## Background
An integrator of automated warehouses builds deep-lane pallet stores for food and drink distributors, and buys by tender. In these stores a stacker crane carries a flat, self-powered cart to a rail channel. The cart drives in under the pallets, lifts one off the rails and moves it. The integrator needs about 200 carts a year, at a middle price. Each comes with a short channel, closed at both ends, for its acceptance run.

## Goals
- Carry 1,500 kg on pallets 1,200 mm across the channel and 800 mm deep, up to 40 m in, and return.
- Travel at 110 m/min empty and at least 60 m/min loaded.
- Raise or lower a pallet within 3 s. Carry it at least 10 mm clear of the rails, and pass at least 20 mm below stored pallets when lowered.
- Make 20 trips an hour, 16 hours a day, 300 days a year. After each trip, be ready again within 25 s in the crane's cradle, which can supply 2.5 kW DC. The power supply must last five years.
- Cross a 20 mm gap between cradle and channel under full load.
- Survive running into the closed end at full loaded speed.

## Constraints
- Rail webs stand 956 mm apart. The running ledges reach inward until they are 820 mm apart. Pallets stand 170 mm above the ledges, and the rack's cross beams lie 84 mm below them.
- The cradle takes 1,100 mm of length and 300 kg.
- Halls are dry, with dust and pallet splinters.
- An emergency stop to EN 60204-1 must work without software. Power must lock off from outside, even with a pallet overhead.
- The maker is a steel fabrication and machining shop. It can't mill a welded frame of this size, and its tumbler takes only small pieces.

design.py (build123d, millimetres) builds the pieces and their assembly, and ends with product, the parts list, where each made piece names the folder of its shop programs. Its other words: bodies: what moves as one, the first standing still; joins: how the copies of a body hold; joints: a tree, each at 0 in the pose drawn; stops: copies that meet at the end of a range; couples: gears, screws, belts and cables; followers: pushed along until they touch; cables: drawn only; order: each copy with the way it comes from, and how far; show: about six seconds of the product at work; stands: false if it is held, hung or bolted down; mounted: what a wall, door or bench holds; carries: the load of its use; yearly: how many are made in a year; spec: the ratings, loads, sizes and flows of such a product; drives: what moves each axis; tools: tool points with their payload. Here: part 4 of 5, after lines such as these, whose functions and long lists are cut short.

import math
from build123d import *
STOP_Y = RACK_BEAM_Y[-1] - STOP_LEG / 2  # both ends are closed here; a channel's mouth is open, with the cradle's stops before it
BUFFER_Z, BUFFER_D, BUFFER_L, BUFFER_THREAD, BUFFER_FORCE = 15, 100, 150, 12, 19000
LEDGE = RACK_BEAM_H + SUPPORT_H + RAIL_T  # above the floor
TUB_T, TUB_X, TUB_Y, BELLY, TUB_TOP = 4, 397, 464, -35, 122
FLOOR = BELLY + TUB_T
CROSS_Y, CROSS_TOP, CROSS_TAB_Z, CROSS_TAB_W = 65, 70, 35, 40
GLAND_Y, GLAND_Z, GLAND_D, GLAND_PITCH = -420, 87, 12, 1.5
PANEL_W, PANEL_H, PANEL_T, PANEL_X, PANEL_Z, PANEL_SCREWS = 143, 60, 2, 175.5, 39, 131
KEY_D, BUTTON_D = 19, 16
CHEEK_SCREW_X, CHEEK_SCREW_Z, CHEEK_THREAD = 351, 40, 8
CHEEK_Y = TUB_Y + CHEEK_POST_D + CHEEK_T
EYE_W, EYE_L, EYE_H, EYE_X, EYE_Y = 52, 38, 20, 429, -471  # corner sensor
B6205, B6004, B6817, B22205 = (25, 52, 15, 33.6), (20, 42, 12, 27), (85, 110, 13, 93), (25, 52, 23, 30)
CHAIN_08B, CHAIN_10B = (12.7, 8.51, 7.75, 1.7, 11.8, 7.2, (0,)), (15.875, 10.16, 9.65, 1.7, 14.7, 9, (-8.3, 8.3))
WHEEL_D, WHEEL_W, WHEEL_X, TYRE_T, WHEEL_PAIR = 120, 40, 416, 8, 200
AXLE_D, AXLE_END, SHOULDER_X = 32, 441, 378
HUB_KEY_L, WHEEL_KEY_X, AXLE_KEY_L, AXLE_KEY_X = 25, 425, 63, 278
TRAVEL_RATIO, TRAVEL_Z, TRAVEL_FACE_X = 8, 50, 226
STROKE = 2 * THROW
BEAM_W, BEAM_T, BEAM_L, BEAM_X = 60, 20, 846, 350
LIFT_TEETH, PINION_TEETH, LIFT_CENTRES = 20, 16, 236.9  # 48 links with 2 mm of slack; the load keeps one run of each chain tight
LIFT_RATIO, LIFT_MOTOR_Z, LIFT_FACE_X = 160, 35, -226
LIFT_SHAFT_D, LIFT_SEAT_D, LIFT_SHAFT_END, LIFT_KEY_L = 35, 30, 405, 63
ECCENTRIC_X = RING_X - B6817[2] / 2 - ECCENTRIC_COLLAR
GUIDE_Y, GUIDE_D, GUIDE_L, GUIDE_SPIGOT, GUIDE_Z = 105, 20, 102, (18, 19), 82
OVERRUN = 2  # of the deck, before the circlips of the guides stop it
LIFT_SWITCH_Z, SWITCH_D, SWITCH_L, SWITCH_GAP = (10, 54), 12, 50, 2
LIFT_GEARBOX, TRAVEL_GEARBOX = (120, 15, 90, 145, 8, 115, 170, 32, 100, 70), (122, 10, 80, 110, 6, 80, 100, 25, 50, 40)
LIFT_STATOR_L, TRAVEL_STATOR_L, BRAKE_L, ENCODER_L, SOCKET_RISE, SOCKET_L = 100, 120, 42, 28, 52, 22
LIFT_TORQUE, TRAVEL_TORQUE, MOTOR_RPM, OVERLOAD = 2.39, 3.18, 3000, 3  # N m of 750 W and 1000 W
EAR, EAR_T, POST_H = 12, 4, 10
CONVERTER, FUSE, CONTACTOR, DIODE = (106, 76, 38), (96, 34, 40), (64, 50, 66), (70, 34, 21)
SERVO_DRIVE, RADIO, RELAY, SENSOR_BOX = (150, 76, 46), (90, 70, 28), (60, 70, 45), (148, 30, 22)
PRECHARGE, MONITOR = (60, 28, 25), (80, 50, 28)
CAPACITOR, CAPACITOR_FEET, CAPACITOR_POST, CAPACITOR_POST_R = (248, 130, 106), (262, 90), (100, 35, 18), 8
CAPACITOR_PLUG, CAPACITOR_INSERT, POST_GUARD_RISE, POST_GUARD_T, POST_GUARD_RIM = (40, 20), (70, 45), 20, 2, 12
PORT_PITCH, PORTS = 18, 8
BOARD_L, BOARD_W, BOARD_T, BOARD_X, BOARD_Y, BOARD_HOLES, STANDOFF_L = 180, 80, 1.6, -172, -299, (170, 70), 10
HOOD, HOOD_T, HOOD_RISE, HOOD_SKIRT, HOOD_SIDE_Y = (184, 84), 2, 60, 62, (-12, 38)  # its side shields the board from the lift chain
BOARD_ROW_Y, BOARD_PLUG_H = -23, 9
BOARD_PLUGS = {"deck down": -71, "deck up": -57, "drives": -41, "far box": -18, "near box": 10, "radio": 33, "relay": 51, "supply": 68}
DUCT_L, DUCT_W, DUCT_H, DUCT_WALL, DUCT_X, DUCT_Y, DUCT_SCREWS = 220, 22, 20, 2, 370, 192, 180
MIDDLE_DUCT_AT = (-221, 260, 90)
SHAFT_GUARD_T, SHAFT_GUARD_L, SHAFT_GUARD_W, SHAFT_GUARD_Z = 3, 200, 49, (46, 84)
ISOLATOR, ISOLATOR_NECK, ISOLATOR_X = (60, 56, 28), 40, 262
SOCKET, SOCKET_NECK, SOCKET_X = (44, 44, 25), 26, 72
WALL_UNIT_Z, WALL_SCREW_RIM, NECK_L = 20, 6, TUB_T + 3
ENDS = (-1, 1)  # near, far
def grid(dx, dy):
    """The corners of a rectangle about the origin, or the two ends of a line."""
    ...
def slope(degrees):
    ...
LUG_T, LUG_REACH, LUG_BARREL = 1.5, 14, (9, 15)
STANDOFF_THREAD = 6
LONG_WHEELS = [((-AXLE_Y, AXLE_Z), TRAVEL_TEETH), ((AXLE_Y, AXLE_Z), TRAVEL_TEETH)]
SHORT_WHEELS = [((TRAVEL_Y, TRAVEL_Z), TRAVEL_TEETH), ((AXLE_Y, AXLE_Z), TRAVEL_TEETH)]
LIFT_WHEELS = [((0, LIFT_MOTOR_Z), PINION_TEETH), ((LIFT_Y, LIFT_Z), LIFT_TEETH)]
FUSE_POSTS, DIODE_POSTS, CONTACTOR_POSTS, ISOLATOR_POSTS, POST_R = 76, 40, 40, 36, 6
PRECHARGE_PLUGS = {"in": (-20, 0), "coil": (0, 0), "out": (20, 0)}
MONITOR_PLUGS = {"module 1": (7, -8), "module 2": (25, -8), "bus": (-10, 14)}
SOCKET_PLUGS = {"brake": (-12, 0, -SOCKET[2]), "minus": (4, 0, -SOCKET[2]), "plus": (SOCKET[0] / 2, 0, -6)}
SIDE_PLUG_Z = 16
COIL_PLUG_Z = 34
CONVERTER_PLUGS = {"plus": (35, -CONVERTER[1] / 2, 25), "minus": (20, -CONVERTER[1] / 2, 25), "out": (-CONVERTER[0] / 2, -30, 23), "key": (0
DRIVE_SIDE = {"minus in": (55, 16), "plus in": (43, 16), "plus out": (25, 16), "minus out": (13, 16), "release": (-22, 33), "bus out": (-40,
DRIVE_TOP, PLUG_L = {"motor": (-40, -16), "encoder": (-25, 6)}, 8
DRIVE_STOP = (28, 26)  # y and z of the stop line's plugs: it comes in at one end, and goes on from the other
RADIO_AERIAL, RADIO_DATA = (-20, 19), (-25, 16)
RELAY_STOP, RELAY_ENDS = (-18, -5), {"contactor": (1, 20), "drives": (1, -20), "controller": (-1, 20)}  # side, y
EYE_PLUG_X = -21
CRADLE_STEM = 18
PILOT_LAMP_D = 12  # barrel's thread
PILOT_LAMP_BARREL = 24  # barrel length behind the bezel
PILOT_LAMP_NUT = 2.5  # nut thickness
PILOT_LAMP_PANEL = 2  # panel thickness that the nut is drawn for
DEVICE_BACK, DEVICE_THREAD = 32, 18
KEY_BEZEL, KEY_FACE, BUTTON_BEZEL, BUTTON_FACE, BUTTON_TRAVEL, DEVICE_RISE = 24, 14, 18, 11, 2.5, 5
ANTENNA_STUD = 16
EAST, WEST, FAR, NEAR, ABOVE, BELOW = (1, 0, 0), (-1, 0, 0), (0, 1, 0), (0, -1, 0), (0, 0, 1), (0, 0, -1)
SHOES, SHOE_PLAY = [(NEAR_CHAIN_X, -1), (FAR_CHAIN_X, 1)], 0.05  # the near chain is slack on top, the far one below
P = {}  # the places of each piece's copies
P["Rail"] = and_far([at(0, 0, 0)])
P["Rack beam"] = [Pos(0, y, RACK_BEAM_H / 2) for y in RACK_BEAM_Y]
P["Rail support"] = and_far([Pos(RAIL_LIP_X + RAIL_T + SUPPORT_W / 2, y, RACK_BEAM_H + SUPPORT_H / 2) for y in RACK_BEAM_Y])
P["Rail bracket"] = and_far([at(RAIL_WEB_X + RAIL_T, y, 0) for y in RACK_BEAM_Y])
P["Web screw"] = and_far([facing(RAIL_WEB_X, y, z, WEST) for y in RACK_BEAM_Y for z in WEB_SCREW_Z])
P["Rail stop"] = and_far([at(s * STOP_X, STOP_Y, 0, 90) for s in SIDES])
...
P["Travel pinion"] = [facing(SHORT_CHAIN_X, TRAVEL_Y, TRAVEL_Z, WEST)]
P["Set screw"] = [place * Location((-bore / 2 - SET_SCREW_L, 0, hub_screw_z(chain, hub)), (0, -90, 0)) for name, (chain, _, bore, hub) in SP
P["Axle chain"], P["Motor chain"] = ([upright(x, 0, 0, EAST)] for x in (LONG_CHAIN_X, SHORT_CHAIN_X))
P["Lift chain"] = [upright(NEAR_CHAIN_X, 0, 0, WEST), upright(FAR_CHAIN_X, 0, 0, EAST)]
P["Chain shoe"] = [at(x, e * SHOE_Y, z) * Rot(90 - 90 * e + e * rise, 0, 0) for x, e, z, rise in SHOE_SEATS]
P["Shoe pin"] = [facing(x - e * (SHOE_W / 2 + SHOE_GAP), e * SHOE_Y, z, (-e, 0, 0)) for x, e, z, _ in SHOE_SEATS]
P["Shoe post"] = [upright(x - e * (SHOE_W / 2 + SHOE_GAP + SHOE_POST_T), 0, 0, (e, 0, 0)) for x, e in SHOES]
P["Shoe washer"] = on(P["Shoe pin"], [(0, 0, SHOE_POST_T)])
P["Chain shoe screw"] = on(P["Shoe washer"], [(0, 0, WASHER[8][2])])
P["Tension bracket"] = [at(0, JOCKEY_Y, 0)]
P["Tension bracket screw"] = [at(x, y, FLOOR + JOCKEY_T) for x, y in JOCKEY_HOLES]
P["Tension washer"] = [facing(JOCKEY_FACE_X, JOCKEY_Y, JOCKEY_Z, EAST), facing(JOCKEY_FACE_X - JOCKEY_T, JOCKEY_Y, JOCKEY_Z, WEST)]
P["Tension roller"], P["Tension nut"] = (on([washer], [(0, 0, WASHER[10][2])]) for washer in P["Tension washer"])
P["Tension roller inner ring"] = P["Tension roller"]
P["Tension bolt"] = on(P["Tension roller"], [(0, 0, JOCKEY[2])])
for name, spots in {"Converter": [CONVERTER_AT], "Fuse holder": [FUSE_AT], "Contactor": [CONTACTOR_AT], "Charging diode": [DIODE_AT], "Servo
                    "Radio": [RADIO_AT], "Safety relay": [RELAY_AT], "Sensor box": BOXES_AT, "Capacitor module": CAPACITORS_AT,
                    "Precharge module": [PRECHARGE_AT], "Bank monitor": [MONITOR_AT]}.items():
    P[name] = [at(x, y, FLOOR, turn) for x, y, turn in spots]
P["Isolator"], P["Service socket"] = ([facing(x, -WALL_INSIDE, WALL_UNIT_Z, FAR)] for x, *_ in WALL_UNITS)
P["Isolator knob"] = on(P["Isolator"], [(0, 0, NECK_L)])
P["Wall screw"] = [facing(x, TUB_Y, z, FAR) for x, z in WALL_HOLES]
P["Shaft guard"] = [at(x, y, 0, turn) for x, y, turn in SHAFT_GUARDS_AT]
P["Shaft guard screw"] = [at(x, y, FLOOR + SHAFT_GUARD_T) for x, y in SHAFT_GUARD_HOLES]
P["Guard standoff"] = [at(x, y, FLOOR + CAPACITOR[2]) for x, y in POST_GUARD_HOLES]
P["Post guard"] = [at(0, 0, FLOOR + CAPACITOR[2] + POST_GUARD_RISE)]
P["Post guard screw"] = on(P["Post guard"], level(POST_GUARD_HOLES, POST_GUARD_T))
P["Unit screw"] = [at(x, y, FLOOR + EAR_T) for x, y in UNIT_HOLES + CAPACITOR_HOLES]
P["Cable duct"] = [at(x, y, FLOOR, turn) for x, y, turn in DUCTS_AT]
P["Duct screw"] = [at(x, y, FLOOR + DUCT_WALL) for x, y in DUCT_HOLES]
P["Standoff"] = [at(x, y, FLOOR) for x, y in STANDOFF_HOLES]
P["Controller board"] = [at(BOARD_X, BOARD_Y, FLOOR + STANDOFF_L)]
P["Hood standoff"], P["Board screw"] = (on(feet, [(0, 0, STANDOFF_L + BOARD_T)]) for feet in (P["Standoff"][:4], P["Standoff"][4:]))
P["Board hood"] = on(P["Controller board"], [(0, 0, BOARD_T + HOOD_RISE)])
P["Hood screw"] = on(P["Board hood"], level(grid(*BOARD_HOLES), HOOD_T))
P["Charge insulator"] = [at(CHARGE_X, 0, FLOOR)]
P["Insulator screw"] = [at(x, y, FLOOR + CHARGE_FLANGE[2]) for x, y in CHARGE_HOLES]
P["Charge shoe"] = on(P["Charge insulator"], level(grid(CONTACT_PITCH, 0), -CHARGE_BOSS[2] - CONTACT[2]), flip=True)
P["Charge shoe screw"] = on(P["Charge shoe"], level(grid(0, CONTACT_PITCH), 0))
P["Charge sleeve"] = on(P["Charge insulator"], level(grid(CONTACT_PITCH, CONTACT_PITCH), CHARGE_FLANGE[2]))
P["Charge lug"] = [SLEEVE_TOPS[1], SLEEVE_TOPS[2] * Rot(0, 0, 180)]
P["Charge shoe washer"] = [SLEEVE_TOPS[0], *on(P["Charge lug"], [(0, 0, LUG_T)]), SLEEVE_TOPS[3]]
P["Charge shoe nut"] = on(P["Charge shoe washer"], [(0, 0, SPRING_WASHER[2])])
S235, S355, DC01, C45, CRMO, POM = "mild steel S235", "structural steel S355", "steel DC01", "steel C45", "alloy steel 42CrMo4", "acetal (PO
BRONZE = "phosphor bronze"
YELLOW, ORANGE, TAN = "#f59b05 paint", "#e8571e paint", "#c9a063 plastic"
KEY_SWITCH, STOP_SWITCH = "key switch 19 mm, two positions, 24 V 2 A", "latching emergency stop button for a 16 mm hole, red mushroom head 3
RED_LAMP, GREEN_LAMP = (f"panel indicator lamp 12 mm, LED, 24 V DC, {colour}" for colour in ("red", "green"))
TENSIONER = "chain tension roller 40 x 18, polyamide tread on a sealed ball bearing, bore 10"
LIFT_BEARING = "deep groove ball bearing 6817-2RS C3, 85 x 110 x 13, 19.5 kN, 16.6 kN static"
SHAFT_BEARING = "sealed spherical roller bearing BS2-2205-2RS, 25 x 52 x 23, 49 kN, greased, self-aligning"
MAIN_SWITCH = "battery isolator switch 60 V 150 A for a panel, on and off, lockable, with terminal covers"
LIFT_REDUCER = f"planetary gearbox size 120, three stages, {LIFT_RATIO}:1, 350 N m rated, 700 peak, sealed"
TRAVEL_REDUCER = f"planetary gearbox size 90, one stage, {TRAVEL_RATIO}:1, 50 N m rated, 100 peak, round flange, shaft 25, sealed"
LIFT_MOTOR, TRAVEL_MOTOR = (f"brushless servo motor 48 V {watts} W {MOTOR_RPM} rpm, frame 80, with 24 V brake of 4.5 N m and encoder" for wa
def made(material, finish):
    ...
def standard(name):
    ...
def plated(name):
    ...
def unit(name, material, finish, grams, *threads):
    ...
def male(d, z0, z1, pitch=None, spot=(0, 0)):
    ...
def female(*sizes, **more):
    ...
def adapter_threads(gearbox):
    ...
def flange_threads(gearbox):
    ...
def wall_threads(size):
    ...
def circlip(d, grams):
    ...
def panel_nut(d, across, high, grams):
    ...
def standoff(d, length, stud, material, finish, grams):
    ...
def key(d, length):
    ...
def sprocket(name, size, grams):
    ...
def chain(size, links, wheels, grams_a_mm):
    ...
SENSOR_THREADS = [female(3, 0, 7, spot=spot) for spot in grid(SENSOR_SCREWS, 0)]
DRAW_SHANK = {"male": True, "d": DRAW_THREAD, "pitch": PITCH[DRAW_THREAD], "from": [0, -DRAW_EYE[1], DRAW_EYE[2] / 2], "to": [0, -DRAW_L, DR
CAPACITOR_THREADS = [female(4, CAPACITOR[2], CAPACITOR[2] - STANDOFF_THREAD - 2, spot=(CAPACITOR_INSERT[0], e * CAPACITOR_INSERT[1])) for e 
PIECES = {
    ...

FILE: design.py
    "Green lamp nut": unit(GREEN_LAMP, "brass, nickel-plated", "nickel", 1.7, female(PILOT_LAMP_D, -PILOT_LAMP_PANEL, -PILOT_LAMP_PANEL - PILOT_LAMP_NUT, 1)),
    "Range sensor": unit("laser distance sensor 0.03 to 10 m, 24 V 40 mA, 0-10 V output", "PBT", "#27408f plastic", 22, *SENSOR_THREADS),
    "Aiming pad": made("rubber NBR", "black rubber"),
    "Aiming screw": standard("ISO4762 M3x10"),
    "Approach bracket": made(DC01, "black paint"),
    "Approach sensor": unit("laser distance sensor 0.03 to 10 m, 24 V 40 mA, 0-10 V output", "PBT", "#27408f plastic", 22, *SENSOR_THREADS),
    "Sensor post": made(DC01, "zinc steel"),
    "Pallet sensor": unit("photoelectric sensor with background suppression, 20 to 200 mm, 24 V 30 mA, PNP", "PBT", "#27408f plastic", 20, *SENSOR_THREADS),
    "Sensor screw": standard("ISO4762 M3x8"),
    "Post screw": standard("ISO7380 M4x6"),
    "Control plate": made(DC01, "#f7d000 paint"),  # the stop button's ground; the chassis leans to orange
    "Control plate screw": plated("ISO7380 M4x6"),
    "Key switch": unit(KEY_SWITCH, "zinc", "chrome", 32, male(KEY_D, 0, -DEVICE_THREAD, 1)),
    "Key barrel": unit(KEY_SWITCH, "zinc", "black plastic", 12),
    "Stop switch": unit(STOP_SWITCH, "stainless steel", "chrome", 16, male(BUTTON_D, 0, -DEVICE_THREAD, 1)),
    "Stop button": unit(STOP_SWITCH, "PA6", "#c8141e plastic", 14),
    "Antenna": unit("Wi-Fi dome antenna 2.4 and 5 GHz, stud M16x1", "ASA", "black plastic", 55, male(BUTTON_D, 0, -ANTENNA_STUD, 1)),
    "Key switch nut": panel_nut(KEY_D, 22, 3, 3.6),
    "Panel nut": panel_nut(BUTTON_D, 19, 2.5, 2.5),
    "Cradle switch": unit("inductive switch, cube 18 on stem M12x1, 24 V 10 mA, PNP", "PBT", "light grey plastic", 24, male(SWITCH_D, 0, CRADLE_STEM, 1)),
    "Cradle switch nut": panel_nut(SWITCH_D, 17, 4, 4.5),
    "Deck plate": made(S355, YELLOW),
    "Deck end": made(S355, YELLOW),
    "Deck rib": made(S355, YELLOW),
    "Grip strip": made("rubber NBR", "#46464a rubber"),
    "Opening plate": made(DC01, YELLOW),
    "Sight plate": made(DC01, YELLOW),
    "Sight plate screw": plated("ISO7380 M4x6"),
    "Deck screw": standard("ISO10642 M6x16"),
    "Lift beam": made(S355, YELLOW),
    "Track": made(C45, "blackened steel"),
    "Track screw": standard("ISO4762 M8x25"),
    "Guide block": made(S355, "blackened steel"),
    "Guide bush": made(BRONZE, "bronze"),
    "Slotted bush": made(BRONZE, "bronze"),
    "Guide pin": made(C45, "blackened steel"),
    "Guide circlip": circlip(GUIDE_D, 1.3),
    "Lift flag": {**made(C45, "zinc steel"), "folder": "wheel_cap"},
    "Flag screw": standard("ISO10642 M10x25"),
    "Guide block screw": standard("ISO4762 M8x20"),
    "Lift switch": unit("inductive switch M12x1, 4 mm, 24 V 10 mA, PNP", "brass", "nickel", 22, male(SWITCH_D, 0, 6 - SWITCH_L, 1)),
    "Lift switch nut": panel_nut(SWITCH_D, 17, 4, 4.5),
    "Bearing housing": made(C45, "blackened steel"),
    "Free housing": made(C45, "blackened steel"),
    "Shaft bearing outer ring": unit(SHAFT_BEARING, "bearing steel", "ground steel", 210),
    "Shaft bearing inner ring": unit(SHAFT_BEARING, "bearing steel", "ground steel", 50),
    "Housing circlip": circlip(52, 8.2),
    "Journal circlip": circlip(25, 1.9),
    "Housing screw": standard("ISO4762 M8x20"),
    "Axle": made(CRMO, "blackened steel"),
    "Wheel key": key(B6205[0], HUB_KEY_L),
    "Axle key": key(AXLE_D, AXLE_KEY_L),
    "Axle sprocket": sprocket("Axle sprocket", "08B-1", 325),
    "Wheel spacer": made(C45, "blackened steel"),
    "Drive hub": made(C45, "blackened steel"),
    "Drive tyre": made("TPU", TAN),
    "Wheel cap": made(C45, "zinc steel"),
    "Wheel screw": standard("ISO10642 M10x25"),
    "Stub axle": made(CRMO, "blackened steel"),
    "Stub washer": standard("ISO7089 M20"),
    "Stub nut": standard("ISO4035 M20x1.5"),
    "Idler hub": made(C45, "blackened steel"),
    "Idler tyre": made("TPU", TAN),
    "Idler bearing outer ring": standard("BEARING 6205"),
    "Idler bearing inner ring": standard("BEARING 6205"),
    "Hub circlip": circlip(52, 8.2),
    "Stub circlip": circlip(25, 1.9),
    "Lift shaft": made(CRMO, "blackened steel"),
    "Lift shaft key": key(LIFT_SHAFT_D, LIFT_KEY_L),
    "Eccentric key": key(LIFT_SEAT_D, HUB_KEY_L),
    "Lift sprocket": sprocket("Lift sprocket", "10B-2", 1540),
    "Eccentric": made(C45, "blackened steel"),
    "Lift bearing outer ring": unit(LIFT_BEARING, "bearing steel", "ground steel", 165),
    "Lift bearing inner ring": unit(LIFT_BEARING, "bearing steel", "ground steel", 105),
    "Lift tyre": made(CRMO, "blackened steel"),
    "Eccentric circlip": circlip(85, 36),
    "Lift shaft circlip": circlip(30, 3.3),
    "Lift gearbox case": unit(LIFT_REDUCER, "steel", "black paint", 6600, *adapter_threads(LIFT_GEARBOX)),
    "Lift gearbox input": unit(LIFT_REDUCER, "steel", "steel", 300),
    "Lift gearbox output": unit(LIFT_REDUCER, "steel", "steel", 3600),
    "Lift motor stator": unit(LIFT_MOTOR, "aluminium", "black paint", 1850),
    "Lift motor rotor": unit(LIFT_MOTOR, "steel", "steel", 850),
    "Lift motor brake": unit(LIFT_MOTOR, "steel", "dark grey paint", 750),
    "Lift motor encoder": unit(LIFT_MOTOR, "aluminium", "black paint", 200),
    "Lift gearbox screw": standard("ISO4762 M8x25"),
    "Lift gearbox key": key(LIFT_GEARBOX[7], LIFT_GEARBOX[9]),
    "Travel gearbox case": unit(TRAVEL_REDUCER, "steel", "black paint", 2380, *adapter_threads(TRAVEL_GEARBOX), *flange_threads(TRAVEL_GEARBOX)),
    "Travel gearbox input": unit(TRAVEL_REDUCER, "steel", "steel", 300),
    "Travel gearbox output": unit(TRAVEL_REDUCER, "steel", "steel", 730),
    "Travel motor stator": unit(TRAVEL_MOTOR, "aluminium", "black paint", 2300),
    "Travel motor rotor": unit(TRAVEL_MOTOR, "steel", "steel", 1050),
    "Travel motor brake": unit(TRAVEL_MOTOR, "steel", "dark grey paint", 750),
    "Travel motor encoder": unit(TRAVEL_MOTOR, "aluminium", "black paint", 200),
    "Travel gearbox washer": standard("ISO7089 M6"),
    "Travel gearbox screw": standard("ISO4762 M6x20"),
    "Draw bolt": unit("eye bolt M6 x 40, DIN 444 form B, 8.8", "steel", "zinc steel", 14, DRAW_SHANK),
    "Eye screw": standard("ISO4762 M6x30"),
    "Draw washer": standard("ISO7089 M6"),
    "Draw nut": standard("ISO7040 M6"),
    "Travel gearbox key": key(TRAVEL_GEARBOX[7], TRAVEL_GEARBOX[9]),
    "Motor screw": standard("ISO4762 M5x20"),
    "Lift pinion": sprocket("Lift pinion", "10B-2", 900),
    "Travel pinion": sprocket("Travel pinion", "08B-1", 535),
    "Set screw": standard("ISO4026 M6x10"),
    "Axle chain": chain("08B-1, simplex", CHAIN_08B, LONG_WHEELS, 0.7),
    "Motor chain": chain("08B-1, simplex", CHAIN_08B, SHORT_WHEELS, 0.7),
    "Lift chain": chain("10B-2, duplex", CHAIN_10B, LIFT_WHEELS, 1.85),
    "Chain shoe": made(POM, "white plastic"),
    "Shoe pin": made(C45, "zinc steel"),
    "Shoe washer": standard("ISO7089 M8"),
    "Chain shoe screw": standard("ISO4762 M8x20"),
    "Tension bracket": made(S235, "zinc steel"),
    "Tension bracket screw": standard("ISO4762 M4x8"),
    "Tension roller": unit(TENSIONER, "PA6", "black plastic", 45),
    "Tension roller inner ring": unit(TENSIONER, "bearing steel", "ground steel", 20),
    "Tension washer": standard("ISO7089 M10"),
    "Tension bolt": standard("ISO4017 M10x40"),
    "Tension nut": standard("ISO7040 M10"),
    "Converter": unit("DC-DC converter 18-75 V to 24 V 6.3 A, 150 W, fused input, remote on and off", "aluminium", "aluminium", 480),
    "Fuse holder": unit("fuse block with cover and class T fuse 80 A, 160 V DC, breaks 20 kA", "PA6-GF30", "black plastic", 230),
    "Contactor": unit("DC contactor 48 V 100 A, coil 24 V 0.3 A, with mirror contact and terminal covers", "PA6-GF30", "black plastic", 380),
    "Charging diode": unit("ideal diode and charge switch module 80 V 100 A, with inhibit input", "PBT", "dark grey plastic", 110),
    "Servo drive": unit("servo drive 20-60 V, 30 A rated, 90 A peak, CANopen, two safe torque off inputs, brake output 24 V 1 A with a supply of its own and a release input", "aluminium", "dark grey paint", 680),
    "Radio": unit("industrial Wi-Fi client with RS-485 port, 24 V 3 W", "aluminium", "#3c5f8c paint", 240),
    "Safety relay": unit("two-channel safety relay 24 V 2 W, four safety contacts 6 A, feedback loop", "PA6", "#e6c619 plastic", 190),
    "Sensor box": unit("sensor distribution box, 8 x M8, 24 V", "PBT", "black plastic", 120),
    "Capacitor module": unit("supercapacitor module 27 V 150 F, 5 mOhm, ten cells, with cell balancing and thermistor", "aluminium", "#2d56a6 plastic", 4200, *CAPACITOR_THREADS),
    "Isolator": unit(MAIN_SWITCH, "PA6-GF30", "black plastic", 190, *wall_threads(ISOLATOR)),
    "Isolator knob": unit(MAIN_SWITCH, "PA6-GF30", "#c0281e plastic", 10),
    "Precharge module": unit("precharge module 60 V: relay and 22 ohm pulse resistor, ready contact at 95%, 24 V 1 W", "aluminium", "aluminium", 90),
    "Bank monitor": unit("monitor for two supercapacitor modules: voltages, thermistors, midpoint balancing, charge inhibit, CAN, 24 V 1 W", "PC-ABS V0", "light grey plastic", 110),
    "Service socket": unit("touch-proof panel socket 60 V DC 30 A with a 15 A fuse, and two signal pins", "PC V0", "grey plastic", 60, *wall_threads(SOCKET)),
    "Wall screw": plated("ISO7380 M4x10"),
    "Shaft guard": made(S235, "zinc steel"),
    "Shaft guard screw": standard("ISO4762 M4x8"),
    "Guard standoff": standoff(4, POST_GUARD_RISE, STANDOFF_THREAD, "nylon", "white plastic", 1),
    "Post guard": made("PC", "clear"),
    "Post guard screw": standard("ISO7380 M4x6"),
    "Unit screw": standard("ISO4762 M4x8"),
    "Cable duct": unit("slotted cable duct 22 x 20, 220 long", "PVC", "grey plastic", 25),
    "Duct screw": standard("ISO7380 M4x6"),
    "Standoff": standoff(3, STANDOFF_L, TUB_T, "brass", "brass", 2.2),
    "Controller board": made("FR4", "green"),
    "Board screw": standard("ISO4762 M3x6"),
    "Hood standoff": standoff(3, HOOD_RISE, STANDOFF_THREAD, "brass", "brass", 13.4),
    "Board hood": made(DC01, "zinc steel"),
    "Hood screw": standard("ISO4762 M3x6"),
    "Charge insulator": made(POM, "black plastic"),
    "Insulator screw": standard("ISO4762 M4x12"),
    "Charge shoe": made("copper", "copper"),
    "Charge shoe screw": standard("ISO10642 M6x45"),
    "Charge sleeve": made("copper", "copper"),
    "Charge lug": unit("tubular cable lug 16 mm2, M6, angled 90 degrees, tinned", "copper", "tin", 8),
    "Charge shoe washer": unit("conical spring washer M6, DIN 6796, drawn flat", "spring steel", "blackened spring steel", 1.4),
    "Charge shoe nut": standard("ISO7040 M6"),
}
for name, piece in PIECES.items():
    if "bought" not in piece:
        piece.setdefault("folder", name.lower().replace(" ", "_"))

# ---------------------------------------------------------------- bodies and joins

def some(name, *numbers):
    """The names of these copies, or of all."""
    return [f"{name}-{k}" for k in numbers or range(1, len(P[name]) + 1)]


def every(*names):
    return [copy for name in names for copy in some(name)]


def share(k, count, *names):
    """The copies that belong to the k-th of so many like groups."""
    return [copy for name in names for copy in some(name)[(k - 1) * len(P[name]) // count:k * len(P[name]) // count]]


def pairs(kind, a, b):
    """Joins each copy of a to the copy of b that it belongs to."""
    return [[copy, f"{b}-{k}", kind] for k in range(1, len(P[b]) + 1) for copy in share(k, len(P[b]), a)]


FOUR = (1, 2, 3, 4)
BODIES = {"rack": every("Rail", "Rack beam", "Rail support", "Rail bracket", "Rail stop", "End plate", "Rail screw", "Web screw", "Buffer foot", "Buffer rubber", "Buffer nut"), "chassis": []}
for k, end in ((1, "near"), (2, "far")):
    BODIES[f"{end} axle"] = share(k, 2, "Axle", "Axle key", "Wheel key", "Wheel spacer", "Drive hub", "Drive tyre", "Wheel cap", "Wheel screw") + share(k, 4, "Shaft bearing inner ring")
    BODIES[f"{end} lift shaft"] = share(k, 2, "Lift shaft", "Lift shaft key", "Lift sprocket", "Eccentric", "Eccentric key", "Lift bearing inner ring", "Eccentric circlip", "Lift shaft circlip")
    BODIES[f"{end} lift shaft"] += share(k + 2, 4, "Shaft bearing inner ring") + share(k, 2, "Journal circlip") + some("Set screw", k + 4)
BODIES["near axle"] += some("Axle sprocket", 1) + some("Set screw", 1)
BODIES["far axle"] += some("Axle sprocket", 2, 3) + some("Set screw", 2, 3)
for axis, screws in (("Travel", (4,)), ("Lift", (7, 8))):
    BODIES[f"{axis.lower()} gear"] = every(f"{axis} gearbox output", f"{axis} gearbox key", f"{axis} pinion") + some("Set screw", *screws)
    BODIES[f"{axis.lower()} rotor"] = every(f"{axis} motor rotor", f"{axis} gearbox input")
for k in FOUR:
    BODIES[f"idler {k}"] = share(k, 4, "Idler hub", "Idler tyre", "Idler bearing outer ring", "Hub circlip")
    BODIES[f"roller {k}"] = share(k, 4, "Guide roller", "Roller bearing outer ring")
    BODIES[f"lift ring {k}"] = share(k, 4, "Lift bearing outer ring", "Lift tyre")
BODIES["deck"] = every("Deck plate", "Deck end", "Deck rib", "Grip strip", "Opening plate", "Sight plate", "Sight plate screw", "Deck screw", "Lift beam", "Track", "Track screw",
                       "Guide pin", "Guide circlip", "Lift flag", "Flag screw")
BODIES["tension roller"] = some("Tension roller")
BODIES["key"], BODIES["stop button"], BODIES["isolator"] = some("Key barrel"), some("Stop button"), some("Isolator knob")
BODIES["chassis"] = [copy for copy in every(*PIECES) if not any(copy in body for body in BODIES.values())]

# Screws, set screws and plain nuts in metal are set with medium threadlocker; the chains, guides and tracks are greased.
JOINS = [[f"Rail {part}-{k}", f"Rack beam-{beam}", "weld"] for part in ("support", "bracket") for k, beam in enumerate(FOUR + FOUR[::-1], 1)]
JOINS += [[f"Rail stop-{k}", f"Rack beam-{beam}", "weld"] for k, beam in enumerate((4, 4, 1, 1), 1)]
JOINS += [["End plate-1", "Rack beam-4", "weld"], ["End plate-2", "Rack beam-1", "weld"]]
JOINS += [[copy, "Tub-1", "weld"] for copy in every("Side plate", "Corner plate", "Cross member", "Travel motor plate", "Shoe post", "Cheek post")]
JOINS += [[f"{part}-{k}", f"Side plate-{side}", "weld"] for part in ("Corner plate", "Cheek post") for k, side in enumerate((1, 2, 2, 1), 1)]
JOINS += pairs("weld", "Shoe post", "Cross member")
JOINS += [[copy, other, "weld"] for copy in some("Cross member") for other in every("Side plate", "Lift motor plate")] + [["Travel motor plate-1", "Cross member-2", "weld"]]
JOINS += [[copy, f"Side plate-{2 - k % 2}", "weld"] for k in FOUR for copy in share(k, 4, "Fork plate")]
JOINS += pairs("weld", "Deck end", "Deck plate")  # butt seams over the whole width, with a root gap of 1, ground flush
JOINS += pairs("weld", "Opening plate", "Deck plate") + pairs("glue", "Grip strip", "Deck plate")
JOINS += [[rib, beam, "weld"] for rib in some("Deck rib") for beam in some("Lift beam")]  # fillets of 6, all round
JOINS += pairs("overmould", "Drive tyre", "Drive hub") + pairs("overmould", "Idler tyre", "Idler hub")  # on a blasted and primed rim
JOINS += pairs("glue", "Red lamp lens", "Red lamp") + pairs("glue", "Green lamp lens", "Green lamp") + pairs("glue", "Buffer rubber", "Buffer foot")  # by their makers
JOINS += [[bush, f"Guide block-{k}", "press"] for k, bush in enumerate(every("Slotted bush", "Guide bush"), 1)] + pairs("press", "Guide pin", "Lift beam")
JOINS += pairs("press", "Lift bearing outer ring", "Lift tyre")  # with retaining compound
JOINS += pairs("press", "Shoe pin", "Chain shoe") + [[f"Roller pin-{k}", f"Fork plate-{2 * k}", "press"] for k in FOUR]
JOINS += pairs("press", "Roller bearing outer ring", "Guide roller") + pairs("press", "Idler bearing outer ring", "Idler hub")
JOINS += pairs("press", "Lift bearing inner ring", "Eccentric") + [[f"Stub axle-{k}", f"Side plate-{2 - k % 2}", "press"] for k in FOUR]
JOINS += [[copy, shaft, "press"] for k, shaft in enumerate(every("Axle", "Lift shaft"), 1) for copy in share(k, 4, "Shaft bearing inner ring")]
JOINS += pairs("snap", "Pin circlip", "Roller pin") + pairs("snap", "Hub circlip", "Idler hub") + pairs("snap", "Stub circlip", "Stub axle")
JOINS += pairs("snap", "Eccentric circlip", "Eccentric") + pairs("snap", "Lift shaft circlip", "Lift shaft")
JOINS += pairs("snap", "Journal circlip", "Lift shaft") + pairs("snap", "Housing circlip", "Bearing housing") + pairs("snap", "Guide circlip", "Guide pin")


# ---------------------------------------------------------------- joints and drives

def hinge(name, copy, axis=EAST, on="chassis", moves=None, **more):
    piece, k = copy.rsplit("-", 1)
    return {"name": name, "type": "hinge", "on": on, "moves": moves or name, "at": list(P[piece][int(k) - 1].position), "axis": list(axis), **more}


def slide(name, copy, axis, span, on="chassis", **more):
    return {**hinge(name, copy, axis, on, **more), "type": "slide", "range": span}


RUN_Y = STOP_Y - BUFFER_L - CHEEK_Y - 0.55 * CHEEK_THREAD  # from the middle of this piece of channel, until the cheeks' screw heads touch its buffers
JOINTS = [
    slide("travel", "Tub-1", FAR, [-RUN_Y, RUN_Y], on="rack", moves="chassis", lifts_off=True),  # the length of the channel, up to 45 m
    hinge("near axle", "Axle-1"), hinge("far axle", "Axle-2"),
    hinge("travel gear", "Travel gearbox output-1"), hinge("travel rotor", "Travel motor rotor-1"),
    hinge("lift", "Lift shaft-1", moves="near lift shaft", range=[0, 180]), hinge("far lift shaft", "Lift shaft-2"),
    hinge("lift gear", "Lift gearbox output-1"), hinge("lift rotor", "Lift motor rotor-1"),
    slide("deck", "Guide pin-3", ABOVE, [0, STROKE + OVERRUN]),
    *[hinge(f"lift ring {k}", f"Eccentric-{k}", on="near lift shaft" if k < 3 else "far lift shaft") for k in FOUR],
    *[hinge(f"idler {k}", f"Idler hub-{k}") for k in FOUR],
    *[hinge(f"roller {k}", f"Guide roller-{k}", ABOVE) for k in FOUR],
    hinge("tension roller", "Tension roller-1"),
    hinge("key", "Key barrel-1", FAR, range=[0, 90]),
    hinge("isolator", "Isolator knob-1", FAR, range=[0, 90]),
    slide("stop button", "Stop button-1", FAR, [0, BUTTON_TRAVEL]),
]
COUPLES = [
    {"follows": "near axle", "drive": "travel", "between": ["Drive tyre-1", "Rail-1"], "friction": True},
    *[{"follows": f"idler {k}", "drive": "travel", "between": [f"Idler tyre-{k}", f"Rail-{2 - k % 2}"], "friction": True} for k in FOUR],
    {"follows": "far axle", "drive": "near axle", "between": ["Axle sprocket-3", "Axle sprocket-1"], "belt": "Axle chain-1"},
    {"follows": "travel gear", "drive": "far axle", "between": ["Travel pinion-1", "Axle sprocket-2"], "belt": "Motor chain-1"},
    {"follows": "travel rotor", "drive": "travel gear", "ratio": TRAVEL_RATIO, "between": ["Travel gearbox input-1", "Travel gearbox output-1"], "unit": True},
    {"follows": "lift gear", "drive": "lift", "between": ["Lift pinion-2", "Lift sprocket-1"], "belt": "Lift chain-1"},
    {"follows": "far lift shaft", "drive": "lift gear", "between": ["Lift sprocket-2", "Lift pinion-1"], "belt": "Lift chain-2"},
    {"follows": "lift rotor", "drive": "lift gear", "ratio": LIFT_RATIO, "between": ["Lift gearbox input-1", "Lift gearbox output-1"], "unit": True},
]
TRAVEL_EFFICIENCY, LIFT_EFFICIENCY, PAYLOAD = 0.92, 0.85, 1500
TOP_SPEED = 110  # m/min, empty
LIFT_GEARING = LIFT_RATIO * LIFT_TEETH / PINION_TEETH
TRAVEL_FORCE = round(TRAVEL_TORQUE * TRAVEL_RATIO * TRAVEL_EFFICIENCY / (WHEEL_D / 2000))
LIFT_MOMENT = round(LIFT_TORQUE * LIFT_GEARING * LIFT_EFFICIENCY)
# Travel: 1750 kg ask 345 N to roll and 1168 N to gain 0.47 m/s2. Lift: pallet and deck ask 346 N m at mid-stroke, and none at either end.
DRIVES = [
    {"joint": "travel", "by": ["Travel motor stator-1", "Travel motor rotor-1"], "rated": TRAVEL_FORCE, "peak": OVERLOAD * TRAVEL_FORCE, "speed": round(TOP_SPEED * 1000 / 60), "brake": True},
    {"joint": "lift", "by": ["Lift motor stator-1", "Lift motor rotor-1"], "rated": LIFT_MOMENT, "peak": 2 * LIFT_MOMENT, "speed": round(MOTOR_RPM * 6 / LIFT_GEARING), "brake": True},
]


# ---------------------------------------------------------------- order of assembly

def put(*names, only=(), way=ABOVE, travel=40, lift=0):
    """Copies come in along an axis of their own, a step for each side; with lift, they are lowered to that axis first."""
    sides = {}
    for k in only or range(1, len(P[names[0]]) + 1):
        place = P[names[0]][k - 1]
        side = tuple(round(v, 4) + 0 for v in (place * Pos(way)).position - place.position)
        sides.setdefault(side, []).extend(f"{name}-{k}" for name in names)
    if lift:
        return [{"put": them, "path": [[travel * v for v in side], [0, 0, lift]]} for side, them in sides.items()]
    return [{"put": them, "from": list(side), "travel": travel} for side, them in sides.items()]


def lower(*them):
    return [{"put": list(them), "from": list(ABOVE), "travel": 250}]


def group(name, steps, way=ABOVE, travel=250):
    return [{"group": name, "steps": steps}, {"put": [f"@{name}"], "from": list(way), "travel": travel}]


def bearing(name, **how):
    return put(f"{name} bearing outer ring", f"{name} bearing inner ring", **how)


def numbers(them):
    return [int(copy.rsplit("-", 1)[1]) for copy in them]


def nth(k, count, name, **how):
    return put(name, only=numbers(share(k, count, name)), **how)


def side_of(k):
    return EAST if k % 2 else WEST


def pallet_sensor(k):
    post = [{"put": [f"Sensor post-{k}"]}, *put("Pallet sensor", only=[k]), *nth(k, 5, "Sensor screw")]
    return group(f"pallet sensor {k}", post) + nth(k, 3, "Post screw")


STEPS = lower("Tub-1") + group("cross members", [{"put": ["Cross member-1"]}, *put("Lift motor plate", way=EAST), {"put": ["Cross member-2"], "from": list(FAR), "travel": 40}])
STEPS += put("Side plate") + put("Travel motor plate", way=EAST, travel=10, lift=250) + lower(*some("Shoe post")) + put("Fork plate", way=EAST) + put("Corner plate") + put("Cheek post", way=NEAR)
STEPS += put("Charge insulator") + put("Insulator screw") + put("Charge sleeve") + put("Charge shoe") + put("Charge shoe screw") + put("Charge lug") + put("Charge shoe washer") + put("Charge shoe nut")
for axis, k, box in (("Lift", 1, LIFT_GEARBOX), ("Travel", 2, TRAVEL_GEARBOX)):
    gearbox = [{"put": every(f"{axis} gearbox case", f"{axis} gearbox input", f"{axis} gearbox output")}, *put(f"{axis} gearbox key", way=EAST)]
    gearbox += put("Travel pinion", way=BELOW, travel=50) + put("Set screw", only=[4]) if k == 2 else []  # this pinion passes through the pilot's slot
    STEPS += [{"group": f"{axis} gearbox", "steps": gearbox}, {"put": [f"@{axis} gearbox"], "path": [[(box[8] + 5) * side_of(k)[0], 0, 0], [0, 0, 250]]}]
    STEPS += put("Travel gearbox washer", lift=250) + put("Draw bolt", way=FAR, travel=22.5, lift=250) + put("Eye screw", lift=250) if k == 2 else []
    STEPS += put(f"{axis} gearbox screw", travel=box[6] + 20 if k == 1 else box[8] + 15, lift=250)
    STEPS += put(*[f"{axis} motor {part}" for part in ("stator", "rotor", "brake", "encoder")], way=BELOW, lift=250) + nth(k, 2, "Motor screw", travel=220, lift=250)
STEPS += put("Lift pinion", only=[1], travel=84, lift=250) + put("Lift pinion", only=[2], travel=44, lift=250)
STEPS += put("Set screw", only=(7, 8)) + put("Draw washer", lift=250) + put("Draw nut", lift=250)
STEPS += put("Isolator", "Isolator knob", way=BELOW, travel=30, lift=250) + put("Service socket", way=BELOW, travel=10, lift=250) + put("Wall screw")
STEPS += lower(*every("Converter", "Fuse holder", "Contactor", "Charging diode", "Servo drive", "Radio", "Safety relay", "Sensor box", "Capacitor module", "Cable duct", "Standoff"))
STEPS += lower(*every("Precharge module", "Bank monitor")) + put("Unit screw") + put("Duct screw") + lower("Controller board-1") + put("Board screw") + put("Hood standoff") + lower("Board hood-1") + put("Hood screw")
tensioner = [{"put": ["Tension bracket-1"]}, *put("Tension washer"), *put("Tension roller", "Tension roller inner ring"), *put("Tension bolt", travel=50), *put("Tension nut")]
STEPS += group("tensioner", tensioner) + put("Tension bracket screw", travel=120) + put("Cable gland")
STEPS += put("Guard standoff") + lower("Post guard-1") + put("Post guard screw")
STEPS += put("Cradle switch", way=BELOW) + put("Cradle switch nut")
STEPS += put("Lift switch nut", only=(3, 4), travel=5, lift=250) + put("Lift switch", way=BELOW, travel=55, lift=250) + put("Lift switch nut", only=(1, 2), travel=25, lift=250)
for k, end in ((1, "near"), (2, "far")):
    lamps = [{"put": [f"Lamp bracket-{k}"]}, *put("Aiming pad", only=[k]), *put("Range sensor", only=[k]), *nth(k, 2, "Aiming screw")]
    approach = [{"put": [f"Approach bracket-{k}"]}, *put("Approach sensor", only=[k], travel=12, lift=60), *nth(k + 3, 5, "Sensor screw")]
    for colour in ("Red", "Green"):
        lamps += put(f"{colour} lamp", f"{colour} lamp lens", only=[k]) + put(f"{colour} lamp nut", only=[k], way=BELOW)
    STEPS += lower(f"Window pane-{k}") + group(f"{end} lamps", lamps)
    STEPS += [{"group": f"{end} approach", "steps": approach}, {"put": [f"@{end} approach"], "path": [[0, 55 * (3 - 2 * k), 0], [0, 0, 250]]}]
    STEPS += nth(k, 2, "Window screw") + nth(k, 2, "Window nut", travel=50, lift=250)
STEPS += pallet_sensor(1) + pallet_sensor(2)
STEPS += group("controls", [{"put": ["Control plate-1"]}, *put("Key switch", "Key barrel"), *put("Stop switch", "Stop button"), *put("Antenna"), *put("Key switch nut"), *put("Panel nut")], NEAR, 60)
STEPS += put("Control plate screw")
for k, end in ((1, "near"), (2, "far")):
    both, sprockets = (2 * k - 1, 2 * k), ((1,), (2, 3))[k - 1]
    shaft = [{"put": [f"Lift shaft-{k}"]}, *put("Lift shaft key", only=[k], way=EAST), {"put": [f"Lift sprocket-{k}"], "from": list(WEST), "travel": 180}, *put("Set screw", only=[k + 4])]
    shaft += put("Eccentric key", only=both, way=EAST) + put("Eccentric", only=both, travel=80) + put("Lift shaft circlip", only=both, travel=50)
    for n in both:
        shaft += group(f"lift ring {n}", [{"put": [f"Lift tyre-{n}"]}, *bearing("Lift", only=[n], way=BELOW)], side_of(n), 90)
    shaft += put("Eccentric circlip", only=both, travel=60)
    axle = [{"put": [f"Axle-{k}"]}, *put("Axle key", only=[k], way=EAST)]
    axle += [step for n in sprockets for step in put("Axle sprocket", only=[n], way=BELOW, travel=200)] + put("Set screw", only=sprockets)
    STEPS += group(f"{end} lift shaft", shaft) + group(f"{end} axle", axle)
for k, s in enumerate(CHAIN_SIDES, 1):
    locating, free = (2 * k - 1, 2 * k)[::s]
    STEPS += group(f"housing {k}", [{"put": [f"Bearing housing-{k}"]}, *bearing("Shaft", only=[locating], way=BELOW), *put("Housing circlip", only=[k])], (s, 0, 0), 70)
    STEPS += bearing("Shaft", only=[free], travel=70)
STEPS += put("Free housing", travel=70) + put("Housing screw") + put("Journal circlip") + put("Side guard") + put("Guard screw") + lower(*some("Shaft guard")) + put("Shaft guard screw")
STEPS += [{"put": [copy], "in_place": "wound"} for copy in every("Lift chain", "Motor chain", "Axle chain")]  # laid on open and closed with a connecting link
for k, (_, e) in enumerate(SHOES, 1):
    shoe = [{"put": [f"Chain shoe-{k}"]}, *put("Shoe pin", only=[k])]
    STEPS += [{"group": f"shoe {k}", "steps": shoe}, {"put": [f"@shoe {k}"], "path": [[45, 0, 0], [0, 0, 250]] if e > 0 else [[0, 0, 250]]}]
STEPS += put("Shoe washer", travel=5, lift=250) + put("Chain shoe screw", travel=22, lift=250) + pallet_sensor(3)
STEPS += put("Stub axle") + put("Stub washer", travel=18) + put("Stub nut", travel=15)
frame = [{"put": ["Deck rib-1"]}, *lower(*some("Lift beam")), *put("Deck rib", only=[2], way=BELOW), *put("Guide pin"), *put("Track"), *put("Track screw")]
for k in (1, 2):
    for n in (1, 2):
        guide = [{"put": [f"Guide block-{2 * k - 2 + n}"]}, *put(("Slotted bush", "Guide bush")[k - 1], only=[n], way=BELOW)]
        frame += group(f"guide {2 * k - 2 + n}", guide, BELOW, 110)
STEPS += group("lift frame", frame + put("Guide circlip") + put("Lift flag") + put("Flag screw")) + put("Guide block screw")
for k in FOUR:  # "poured": each tread is injection moulded on its hub
    idler = [{"put": [f"Idler hub-{k}"]}, {"put": [f"Idler tyre-{k}"], "in_place": "poured"}]
    idler += bearing("Idler", only=[2 * k - 1], way=BELOW) + bearing("Idler", only=[2 * k], way=BELOW) + put("Hub circlip", only=[k])
    STEPS += group(f"idler {k}", idler, side_of(k), 60) + put("Wheel spacer", only=[k], travel=50) + put("Wheel key", only=[k], way=EAST)
    STEPS += group(f"wheel {k}", [{"put": [f"Drive hub-{k}"]}, {"put": [f"Drive tyre-{k}"], "in_place": "poured"}], side_of(k), 60)
    STEPS += group(f"roller {k}", [{"put": [f"Guide roller-{k}"]}, *bearing("Roller", only=[2 * k - 1]), *put("Roller spacer", only=[k]), *bearing("Roller", only=[2 * k])], side_of(k), 80)
STEPS += put("Stub circlip") + put("Wheel cap") + put("Wheel screw") + put("Roller shim", way=EAST, travel=60)  # shims are picked to fill each fork
STEPS += put("Roller pin", travel=60) + put("Pin circlip")
for k, way in ((1, NEAR), (2, FAR)):
    sensor = [{"put": [f"Sensor cheek-{k}"]}, *put("Corner sensor", "Green light", "Red light", only=[k], way=BELOW), *nth(k, 2, "Corner sensor screw"), *nth(k, 2, "Corner sensor nut")]
    STEPS += group(f"sensor corner {k}", sensor, way, 80)
STEPS += put("Plain cheek", way=NEAR, travel=80) + put("Cheek screw")
deck = [{"put": ["Deck plate-1"]}, *put("Deck end", way=FAR, travel=60), *put("Opening plate", way=BELOW)]
STEPS += group("deck", deck + put("Grip strip") + put("Sight plate") + put("Sight plate screw")) + put("Deck screw")
ORDER = lower(*some("Rack beam")) + lower(*every("Rail support", "Rail bracket", "Rail stop", "End plate")) + lower(*some("Rail")) + put("Rail screw") + put("Web screw")
ORDER += put("Buffer foot", "Buffer rubber") + put("Buffer nut") + group("shuttle", STEPS, travel=300)


# ---------------------------------------------------------------- harness
# Lugs with their insulating boots, plugs and the ties that hold the cables every 150 mm are left out
# 48 V, 40 A charging: copper shoes -> diode with its charge switch -> fuse -> two capacitor modules in series (75 F, rated 54 V), in 16 mm2.
# A short behind the fuse draws 4 kA through 12 mOhm; the fuse breaks 20 kA.
# Bank monitor: a lead to each module's voltage taps and thermistor, 24 V and CAN from the travel drive, and a lead to the charge switch,
# which it opens by itself at 26 V on either module or 60 C. It runs from the taps while its 24 V are off.
# 48 V, 60 A (90 A for a second): bank -> fuse -> right ducts -> isolator -> contactor -> travel drive -> lift drive, in 16 mm2.
# Charger and socket lie on the bank's side of the isolator, so with it off the converter and the contactor are dead, in the cradle too.
# The precharge module bridges the contactor with 22 ohm (2.2 A), and passes the coil current on only when the drives stand at 95%.
# Service: with the isolator off, the bank is emptied into a resistor at the socket (4 mm2, from the isolator's bank post and the travel drive's minus).
# Rescue: a flat shuttle is filled at the socket or the shoes, wakes, and sets its pallet down. If it is dead, 24 V on the socket's signal pins lift the travel brake
# at the drive's release input, and it is towed by the holes under its cheeks with 345 N at most, the pallet up or down.
# 24 V, 6.3 A: isolator -> right ducts -> converter, with a fuse of its own -> controller board J1, which feeds all that follows through its own fuse.
# The converter's leads are of 4 mm2, which the main fuse protects against a short.
# The key works the converter's remote input. Off, it leaves no 24 V: the contactor is open, the brakes are on, and the bank gives 0.2 W.
# Sleep: after 10 s of standing the board switches all its plugs off, and wakes the radio for 15 s in every 2 min. The bank then gives 1.7 W instead of 36,
# which lasts 6 h from 38 V. If the radio stays silent for 1 h, the shuttle drives back to the channel's mouth by itself, and waits there.
# Travel motor, 26 A rated and 78 A peak: travel drive, 4 x 4 mm2 with two brake cores. Its encoder: travel drive, screened cable.
# Lift motor, 20 A rated and 40 A peak: lift drive, likewise. Each brake, 24 V 0.5 A, hangs on its drive's brake output.
# Both drives: CAN, 24 V for the logic alone, and enable from J6, through the left ducts to the lift drive and on to the travel drive.
# Near box, J4: cradle switch, corner, pallet, range and approach sensor, green and red lamp. Far box, J5: the same, with the middle pallet sensor for the switch.
# The range sensors look level, for obstacles and the end plates; the approach sensors look ahead and up, for the next stored pallet.
# These four are read to 0.3 mm. Encoder and counted rail holes give the place in the channel without them, and each by itself slows the shuttle before an end.
# Deck down and deck up switches: J8 and J7. Wi-Fi client: 24 V and RS-485 from J3; antenna by coaxial cable.
# CAN and RS-485 each pass a TVS array at their plug on the board.
# The stop button lies in both channels of the safety relay (24 V and feedback on J2). Two of its contacts feed the safe torque off inputs of both drives,
# and the third is the only supply of their brake outputs: one cable through the right ducts. So a stop takes the torque off and lets both brakes fall in,
# whatever the controller and the drives' firmware do; the motors then feed nothing back. The fourth feeds the precharge module and the contactor's coil.
# The contactor's mirror contact comes back in the same cable and lies in the relay's feedback loop, so a welded one bars the next start.
# There is no fan: drives and converter are bolted to the floor, which cools them.

BEND = 3.3  # radius, in diameters
POWER_D, MOTOR_D, TRUNK_D, BUS_D, LEAD_D, WIRE_D = 7, 13, 6, 5, 4, 3
RED, BLACK, SERVO, SCREENED, SIGNAL, BUS, SAFETY = "red rubber", "black rubber", "orange rubber", "green rubber", "dark grey rubber", "purple rubber", "yellow rubber"
LANE_X, LANE_Z, SWITCH_LANE_Z, BUS_LANE_Z = (DUCT_X - 4, DUCT_X + 4), FLOOR + 7.5, FLOOR + 6.5, FLOOR + 14  # in the ducts
TOP_LANE_X = (DUCT_X - 6, DUCT_X, DUCT_X + 6)  # over the power cables in the right ducts
OVER_Z = (80, 83, 90, 99)  # layers between the bank or the motors and the deck


def terminal(name, x, y, z, k=1):
    return (P[name][k - 1] * Pos(x, y, z)).position - Vector(0, 0, LEDGE)


def to(x=None, y=None, z=None):
    """A move of a cable; what isn't given stays."""
    return x, y, z


def cable(d, finish, start, *moves):
    points = [Vector(start)]
    for move in moves:
        points.append(Vector(*[old if new is None else new for old, new in zip(points[-1], move)]))
    ways = [(b - a).normalized() for a, b in zip(points, points[1:])]
    through = [(points[0], ways[0])]
    for corner, before, after in zip(points[1:], ways, ways[1:]):
        lead = BEND * d * slope(before.get_angle(after) / 2)
        through += [(corner - before * lead, before), (corner + after * lead, after)]
    through.append((points[-1], ways[-1]))
    return {"d": d, "finish": finish, "through": [["chassis", [round(v, 2) for v in p + Vector(0, 0, LEDGE)], [round(v, 4) for v in way]] for p, way in through]}


def arch(d, finish, start, z, end):
    return cable(d, finish, start, to(z=z), to(end.X, end.Y), end)


def posts(name, size, spacing):
    return [terminal(name, x, 0, size[2] + POST_H) for x, _ in grid(spacing, 0)]


def lug(post, z, toward):
    """On the side of a capacitor's post."""
    return Vector(post.X, post.Y, z) + Vector(toward[0] - post.X, toward[1] - post.Y).normalized() * CAPACITOR_POST_R


def on_guard(d):
    return SHAFT_GUARD_Z[1] + d / 2


def converter_plug(name, way):
    return terminal("Converter", *(Vector(CONVERTER_PLUGS[name]) + Vector(way) * PLUG_L / 2))


def socket_plug(name, way):
    return terminal("Service socket", *(Vector(SOCKET_PLUGS[name]) + Vector(way) * PLUG_L / 2))


def relay_plug(name):
    side, y = RELAY_ENDS[name]
    return terminal("Safety relay", side * (RELAY[0] / 2 + PLUG_L), y, SIDE_PLUG_Z)


def stop_plug(k, side):
    return terminal("Servo drive", side * (SERVO_DRIVE[0] / 2 + PLUG_L), *DRIVE_STOP, k)


def drive_plug(k, name):
    if name in DRIVE_TOP:
        return terminal("Servo drive", *DRIVE_TOP[name], SERVO_DRIVE[2] + PLUG_L, k)
    return terminal("Servo drive", DRIVE_SIDE[name][0], SERVO_DRIVE[1] / 2 + PLUG_L, DRIVE_SIDE[name][1], k)


def top_plug(name, size, spot):
    return terminal(name, *spot, size[2] + PLUG_L)

def side_plug(name, size):
    return terminal(name, 0, -size[1] / 2 - PLUG_L, SIDE_PLUG_Z)


def board_plug(name):
    return terminal("Controller board", BOARD_PLUGS[name], BOARD_ROW_Y, BOARD_T + BOARD_PLUG_H)


def onto(plug, z):
    """The last moves of a cable that comes down on a plug."""
    return to(plug.X, plug.Y, z), plug


def power_cables():
    (under, low, high, _), over = OVER_Z, on_guard(POWER_D)
    shoe_plus, shoe_minus = (terminal("Charge lug", 0, LUG_REACH, LUG_BARREL[1], k) for k in (1, 2))
    cathode, anode = posts("Charging diode", DIODE, DIODE_POSTS)
    fuse_in, fuse_out = posts("Fuse holder", FUSE, FUSE_POSTS)
    main_in, main_out = (terminal("Isolator", x, 0, -ISOLATOR[2] - POST_H / 2) for x, _ in grid(ISOLATOR_POSTS, 0))
    switch_out, switch_in = posts("Contactor", CONTACTOR, CONTACTOR_POSTS)
    minus, link_a, link_b, plus = (terminal("Capacitor module", CAPACITOR_POST[0], e * CAPACITOR_POST[1], 0, k) for k in (1, 2) for e in ENDS)
    feed, back, out = converter_plug("plus", NEAR), converter_plug("minus", NEAR), converter_plug("out", WEST)
    bridge_in, bridge_out = (top_plug("Precharge module", PRECHARGE, PRECHARGE_PLUGS[name]) for name in ("in", "out"))
    drive_plus, drive_minus, release = (drive_plug(1, name) for name in ("plus in", "minus in", "release"))
    socket_minus, front = drive_plug(1, "minus out") + (0, -PLUG_L / 2, 6), Vector(0, -POST_R, -POST_H / 2)
    cables = [arch(POWER_D, RED, shoe_plus, 30, anode),
              cable(POWER_D, RED, cathode, to(z=under), to(y=-CROSS_Y), to(fuse_out.X, -120), to(y=-160), to(y=-195, z=over), *onto(fuse_out, over)),
              cable(POWER_D, BLACK, shoe_minus, to(z=high), to(y=minus.Y + 35), to(minus.X), lug(minus, high, (minus.X, 0))),
              cable(POWER_D, BLACK, lug(link_a, low, (link_b.X, link_b.Y)), lug(link_b, low, (link_a.X, link_a.Y))),
              cable(POWER_D, RED, lug(plus, over, (fuse_in.X, fuse_in.Y)), *onto(fuse_in, over)),
              cable(POWER_D, RED, fuse_out + front, to(y=-356), to(185, z=LANE_Z), to(LANE_X[1]), to(y=main_in.Y), to(main_in.X), main_in + (0, 0, -POST_R)),
              arch(POWER_D, RED, main_out + (0, 0, POST_R), 69, switch_in),
              cable(POWER_D, RED, switch_out + front, to(y=392), to(drive_plus.X, z=drive_plus.Z), drive_plus),
              cable(POWER_D, BLACK, lug(minus, over, (minus.X, -TUB_Y)), to(y=-300), to(z=LANE_Z), to(y=-347), to(LANE_X[0]), to(y=drive_minus.Y + 25), to(drive_minus.X, z=drive_minus.Z), drive_minus),
              cable(WIRE_D, RED, bridge_in, to(z=14), to(235, 300), to(switch_in.X, 394), to(z=switch_in.Z + front.Z), switch_in + front),
              cable(WIRE_D, RED, bridge_out, to(z=14), to(173, 394), to(z=switch_out.Z + front.Z), to(y=switch_out.Y), switch_out + (POST_R, 0, front.Z)),
              cable(LEAD_D, RED, socket_plug("plus", EAST), to(220), to(y=main_in.Y), main_in + (-POST_R, 0, 0)),
              cable(LEAD_D, BLACK, socket_plug("minus", BELOW), to(y=385), *onto(socket_minus, WALL_UNIT_Z)),
              cable(LEAD_D, SIGNAL, socket_plug("brake", BELOW), to(y=400), release + (0, 20, 0), release),
              cable(LEAD_D, RED, main_out + (0, 0, -POST_R), to(z=BUS_LANE_Z), to(TOP_LANE_X[2]), to(y=-305), to(y=-364, z=feed.Z), to(feed.X), feed),
              cable(LEAD_D, BLACK, lug(minus, on_guard(LEAD_D), (10, -200)), to(10, -200), to(y=-300), to(z=BUS_LANE_Z), to(y=-364), to(back.X, z=back.Z), back),
              cable(BUS_D, BLACK, out, to(-60), to(z=26), *onto(board_plug("supply"), 26))]
    for pole, finish, room in (("plus", RED, 33), ("minus", BLACK, 25)):
        travel_out, lift_in = drive_plug(1, f"{pole} out"), drive_plug(2, f"{pole} in")
        cables.append(cable(POWER_D, finish, travel_out, to(y=travel_out.Y + room), to(lift_in.X), lift_in))
    return cables


def motor_cables():
    cables = []
    for part, d, finish, plug, back, slant, across, rise in (("brake", MOTOR_D, SERVO, "motor", BRAKE_L / 2, 80, 66, 5.5),
                                                             ("encoder", TRUNK_D, SCREENED, "encoder", BRAKE_L + ENCODER_L / 2, 0, 80, 0)):
        travel, lift = drive_plug(1, plug), drive_plug(2, plug)
        start = terminal(f"Travel motor {part}", -SOCKET_RISE, SOCKET_L, -TRAVEL_STATOR_L - back)
        cables.append(cable(d, finish, start, to(y=travel.Y - slant), *onto(travel, start.Z)))
        start = terminal(f"Lift motor {part}", -SOCKET_RISE, -SOCKET_L, -LIFT_STATOR_L - back)
        cables.append(cable(d, finish, start, to(y=across), to(lift.X, z=on_guard(d)), *onto(lift, on_guard(d) + rise)))
    return cables


def sensor_cables():
    cables = []
    for k, s in ((1, 1), (2, -1)):
        ahead, *ports = sorted((terminal("Sensor box", (n - (PORTS - 1) / 2) * PORT_PITCH, 0, SENSOR_BOX[2] + PLUG_L, k) for n in range(PORTS)), key=lambda p: -p.X)
        approach = [terminal("Approach sensor", 0, 0, -PLUG_L - back, k) for back in (0, 19)]
        cables.append(cable(LEAD_D, SIGNAL, *approach, to(approach[0].X - 35, -s * 392, 15), to(ahead.X), *onto(ahead, 15)))
        lamps = [terminal(name, 0, 0, -PILOT_LAMP_BARREL, k) for name in ("Red lamp", "Green lamp")]
        for start, port, y in zip(sorted(lamps, key=lambda p: p.X), ports, (393.5, 389)):
            cables.append(cable(LEAD_D, SIGNAL, start, to(y=-s * y), to(port.X), *onto(port, 15)))
        cables.append(cable(LEAD_D, SIGNAL, terminal("Range sensor", 0, 0, -PLUG_L, k), to(y=-s * 411), to(z=OVER_Z[0]), to(ports[2].X), *onto(ports[2], 15)))
        cables.append(cable(LEAD_D, SIGNAL, terminal("Pallet sensor", 0, 0, -PLUG_L, k), to(z=OVER_Z[0] - 2), to(ports[3].X), *onto(ports[3], 15)))
        corner = terminal("Corner sensor", EYE_PLUG_X, EYE_L / 2 - 3 + PLUG_L, -EYE_H / 2, k)
        port = ports[3 + k]
        cables.append(cable(LEAD_D, SIGNAL, corner, to(y=s * GLAND_Y), to(s * BEAM_X), to(s * ECCENTRIC_X, -s * 441), to(port.X), *onto(port, 15)))
        if k == 1:
            cables.append(arch(LEAD_D, SIGNAL, terminal("Cradle switch", 0, 0, CRADLE_STEM), 15, ports[5]))
        else:
            middle = terminal("Pallet sensor", 0, 0, -PLUG_L, 3)
            cables.append(cable(WIRE_D, SIGNAL, middle, to(z=OVER_Z[0]), to(middle.X + 30), to(y=100), to(z=SWITCH_LANE_Z), to(y=124),
                                to(MIDDLE_DUCT_AT[0]), to(y=396), to(z=15), *onto(ports[4], 15)))
    return cables


def control_cables():
    near_box, far_box = (terminal("Sensor box", 0, SENSOR_BOX[1] / 2 + PLUG_L, SENSOR_BOX[2] / 2, k) for k in (1, 2))
    lift_in, lift_out, travel_in = drive_plug(2, "bus in"), drive_plug(2, "bus out"), drive_plug(1, "bus in")
    bus_y, row = lift_in.Y + 21, board_plug("supply").Y
    cables = [cable(TRUNK_D, SIGNAL, near_box, to(y=-375), to(z=20), *onto(board_plug("near box"), 20)),
              cable(TRUNK_D, SIGNAL, board_plug("far box"), to(z=30), to(-275, row - 4), to(-335, row - 10, BUS_LANE_Z), to(-LANE_X[1]), to(y=far_box.Y - 24), to(far_box.X, z=far_box.Z), far_box),
              cable(BUS_D, BUS, board_plug("drives"), to(z=20), to(-280), to(-335, z=BUS_LANE_Z), to(-LANE_X[0]), to(y=bus_y), to(lift_in.X, z=lift_in.Z), lift_in),
              cable(BUS_D, BUS, lift_out, to(y=bus_y), to(travel_in.X), travel_in)]
    for k, name, z, y, turn in ((1, "deck down", 6, row - 7, -35), (2, "deck up", 12, row, -64)):
        switch = terminal("Lift switch", 0, 0, -SWITCH_L, k)
        cables.append(cable(LEAD_D, SIGNAL, board_plug(name), to(z=z), to(-278, y), to(-322, z=SWITCH_LANE_Z), to(-LANE_X[2 - k]), to(y=turn),
                            to(switch.X, turn + 25), to(y=turn + 55, z=switch.Z), switch))
    aerial, data = terminal("Radio", RADIO[0] / 2 + PLUG_L, *RADIO_AERIAL), terminal("Radio", RADIO_DATA[0], RADIO[1] / 2 + PLUG_L, RADIO_DATA[1])
    cables += [cable(WIRE_D, BLACK, terminal("Antenna", 0, 0, -ANTENNA_STUD), to(y=aerial.Y), to(z=aerial.Z), aerial),
               cable(LEAD_D, SIGNAL, data, to(y=data.Y + 15), to(board_plug("radio").X), to(z=15), *onto(board_plug("radio"), 15)),
               cable(LEAD_D, SIGNAL, relay_plug("controller"), to(215), to(170, -371, SWITCH_LANE_Z), to(board_plug("relay").X), to(z=15), *onto(board_plug("relay"), 15))]
    return cables


def safety_cables():
    stop, remote, drives = top_plug("Safety relay", RELAY, RELAY_STOP), converter_plug("key", NEAR), stop_plug(1, 1)
    precharge, coil = side_plug("Precharge module", PRECHARGE), terminal("Contactor", 0, -(CONTACTOR[1] + PLUG_L) / 2, COIL_PLUG_Z)
    return [cable(LEAD_D, SIGNAL, terminal("Key switch", 0, 0, -DEVICE_BACK), to(y=-418), to(z=remote.Z), to(remote.X, -375), remote),
            cable(LEAD_D, SAFETY, terminal("Stop switch", 0, 0, -DEVICE_BACK), to(y=stop.Y), *onto(stop, PANEL_Z)),
            cable(LEAD_D, SAFETY, relay_plug("contactor"), to(TOP_LANE_X[0], z=BUS_LANE_Z), to(y=drives.Y - 8), to(300), precharge + (25, 0, 0), precharge),
            cable(LEAD_D, SAFETY, top_plug("Precharge module", PRECHARGE, PRECHARGE_PLUGS["coil"]), to(z=16), to(188, 335), coil + (0, -30, 0), coil),
            cable(BUS_D, SAFETY, relay_plug("drives"), to(TOP_LANE_X[1], z=BUS_LANE_Z), to(y=drives.Y), to(260), drives + (20, 0, 0), drives),
            cable(BUS_D, SAFETY, stop_plug(1, -1), stop_plug(2, 1))]


def monitor_cables():
    first, second, bus = (top_plug("Bank monitor", MONITOR, spot) for spot in MONITOR_PLUGS.values())
    taps = [terminal("Capacitor module", *CAPACITOR_PLUG, CAPACITOR[2] + PLUG_L, k) for k in (1, 2)]
    inhibit, bus_out, over = terminal("Charging diode", 0, 0, DIODE[2] + 6), drive_plug(1, "bus out"), OVER_Z[3]
    return [cable(LEAD_D, SIGNAL, taps[0], to(z=over), to(first.X, -80), *onto(first, over)),
            cable(LEAD_D, SIGNAL, taps[1], to(z=over), to(y=-CROSS_Y), to(second.X), *onto(second, over)),
            cable(LEAD_D, SIGNAL, side_plug("Bank monitor", MONITOR), to(y=92), to(inhibit.X), to(z=OVER_Z[0]), *onto(inhibit, OVER_Z[0])),
            cable(BUS_D, BUS, bus_out, to(y=bus_out.Y + 17), to(25, z=LANE_Z), to(-10), to(y=242), to(bus.X), to(y=bus.Y + 34), to(z=22), *onto(bus, 22))]


CABLES = power_cables() + motor_cables() + sensor_cables() + control_cables() + safety_cables() + monitor_cables()
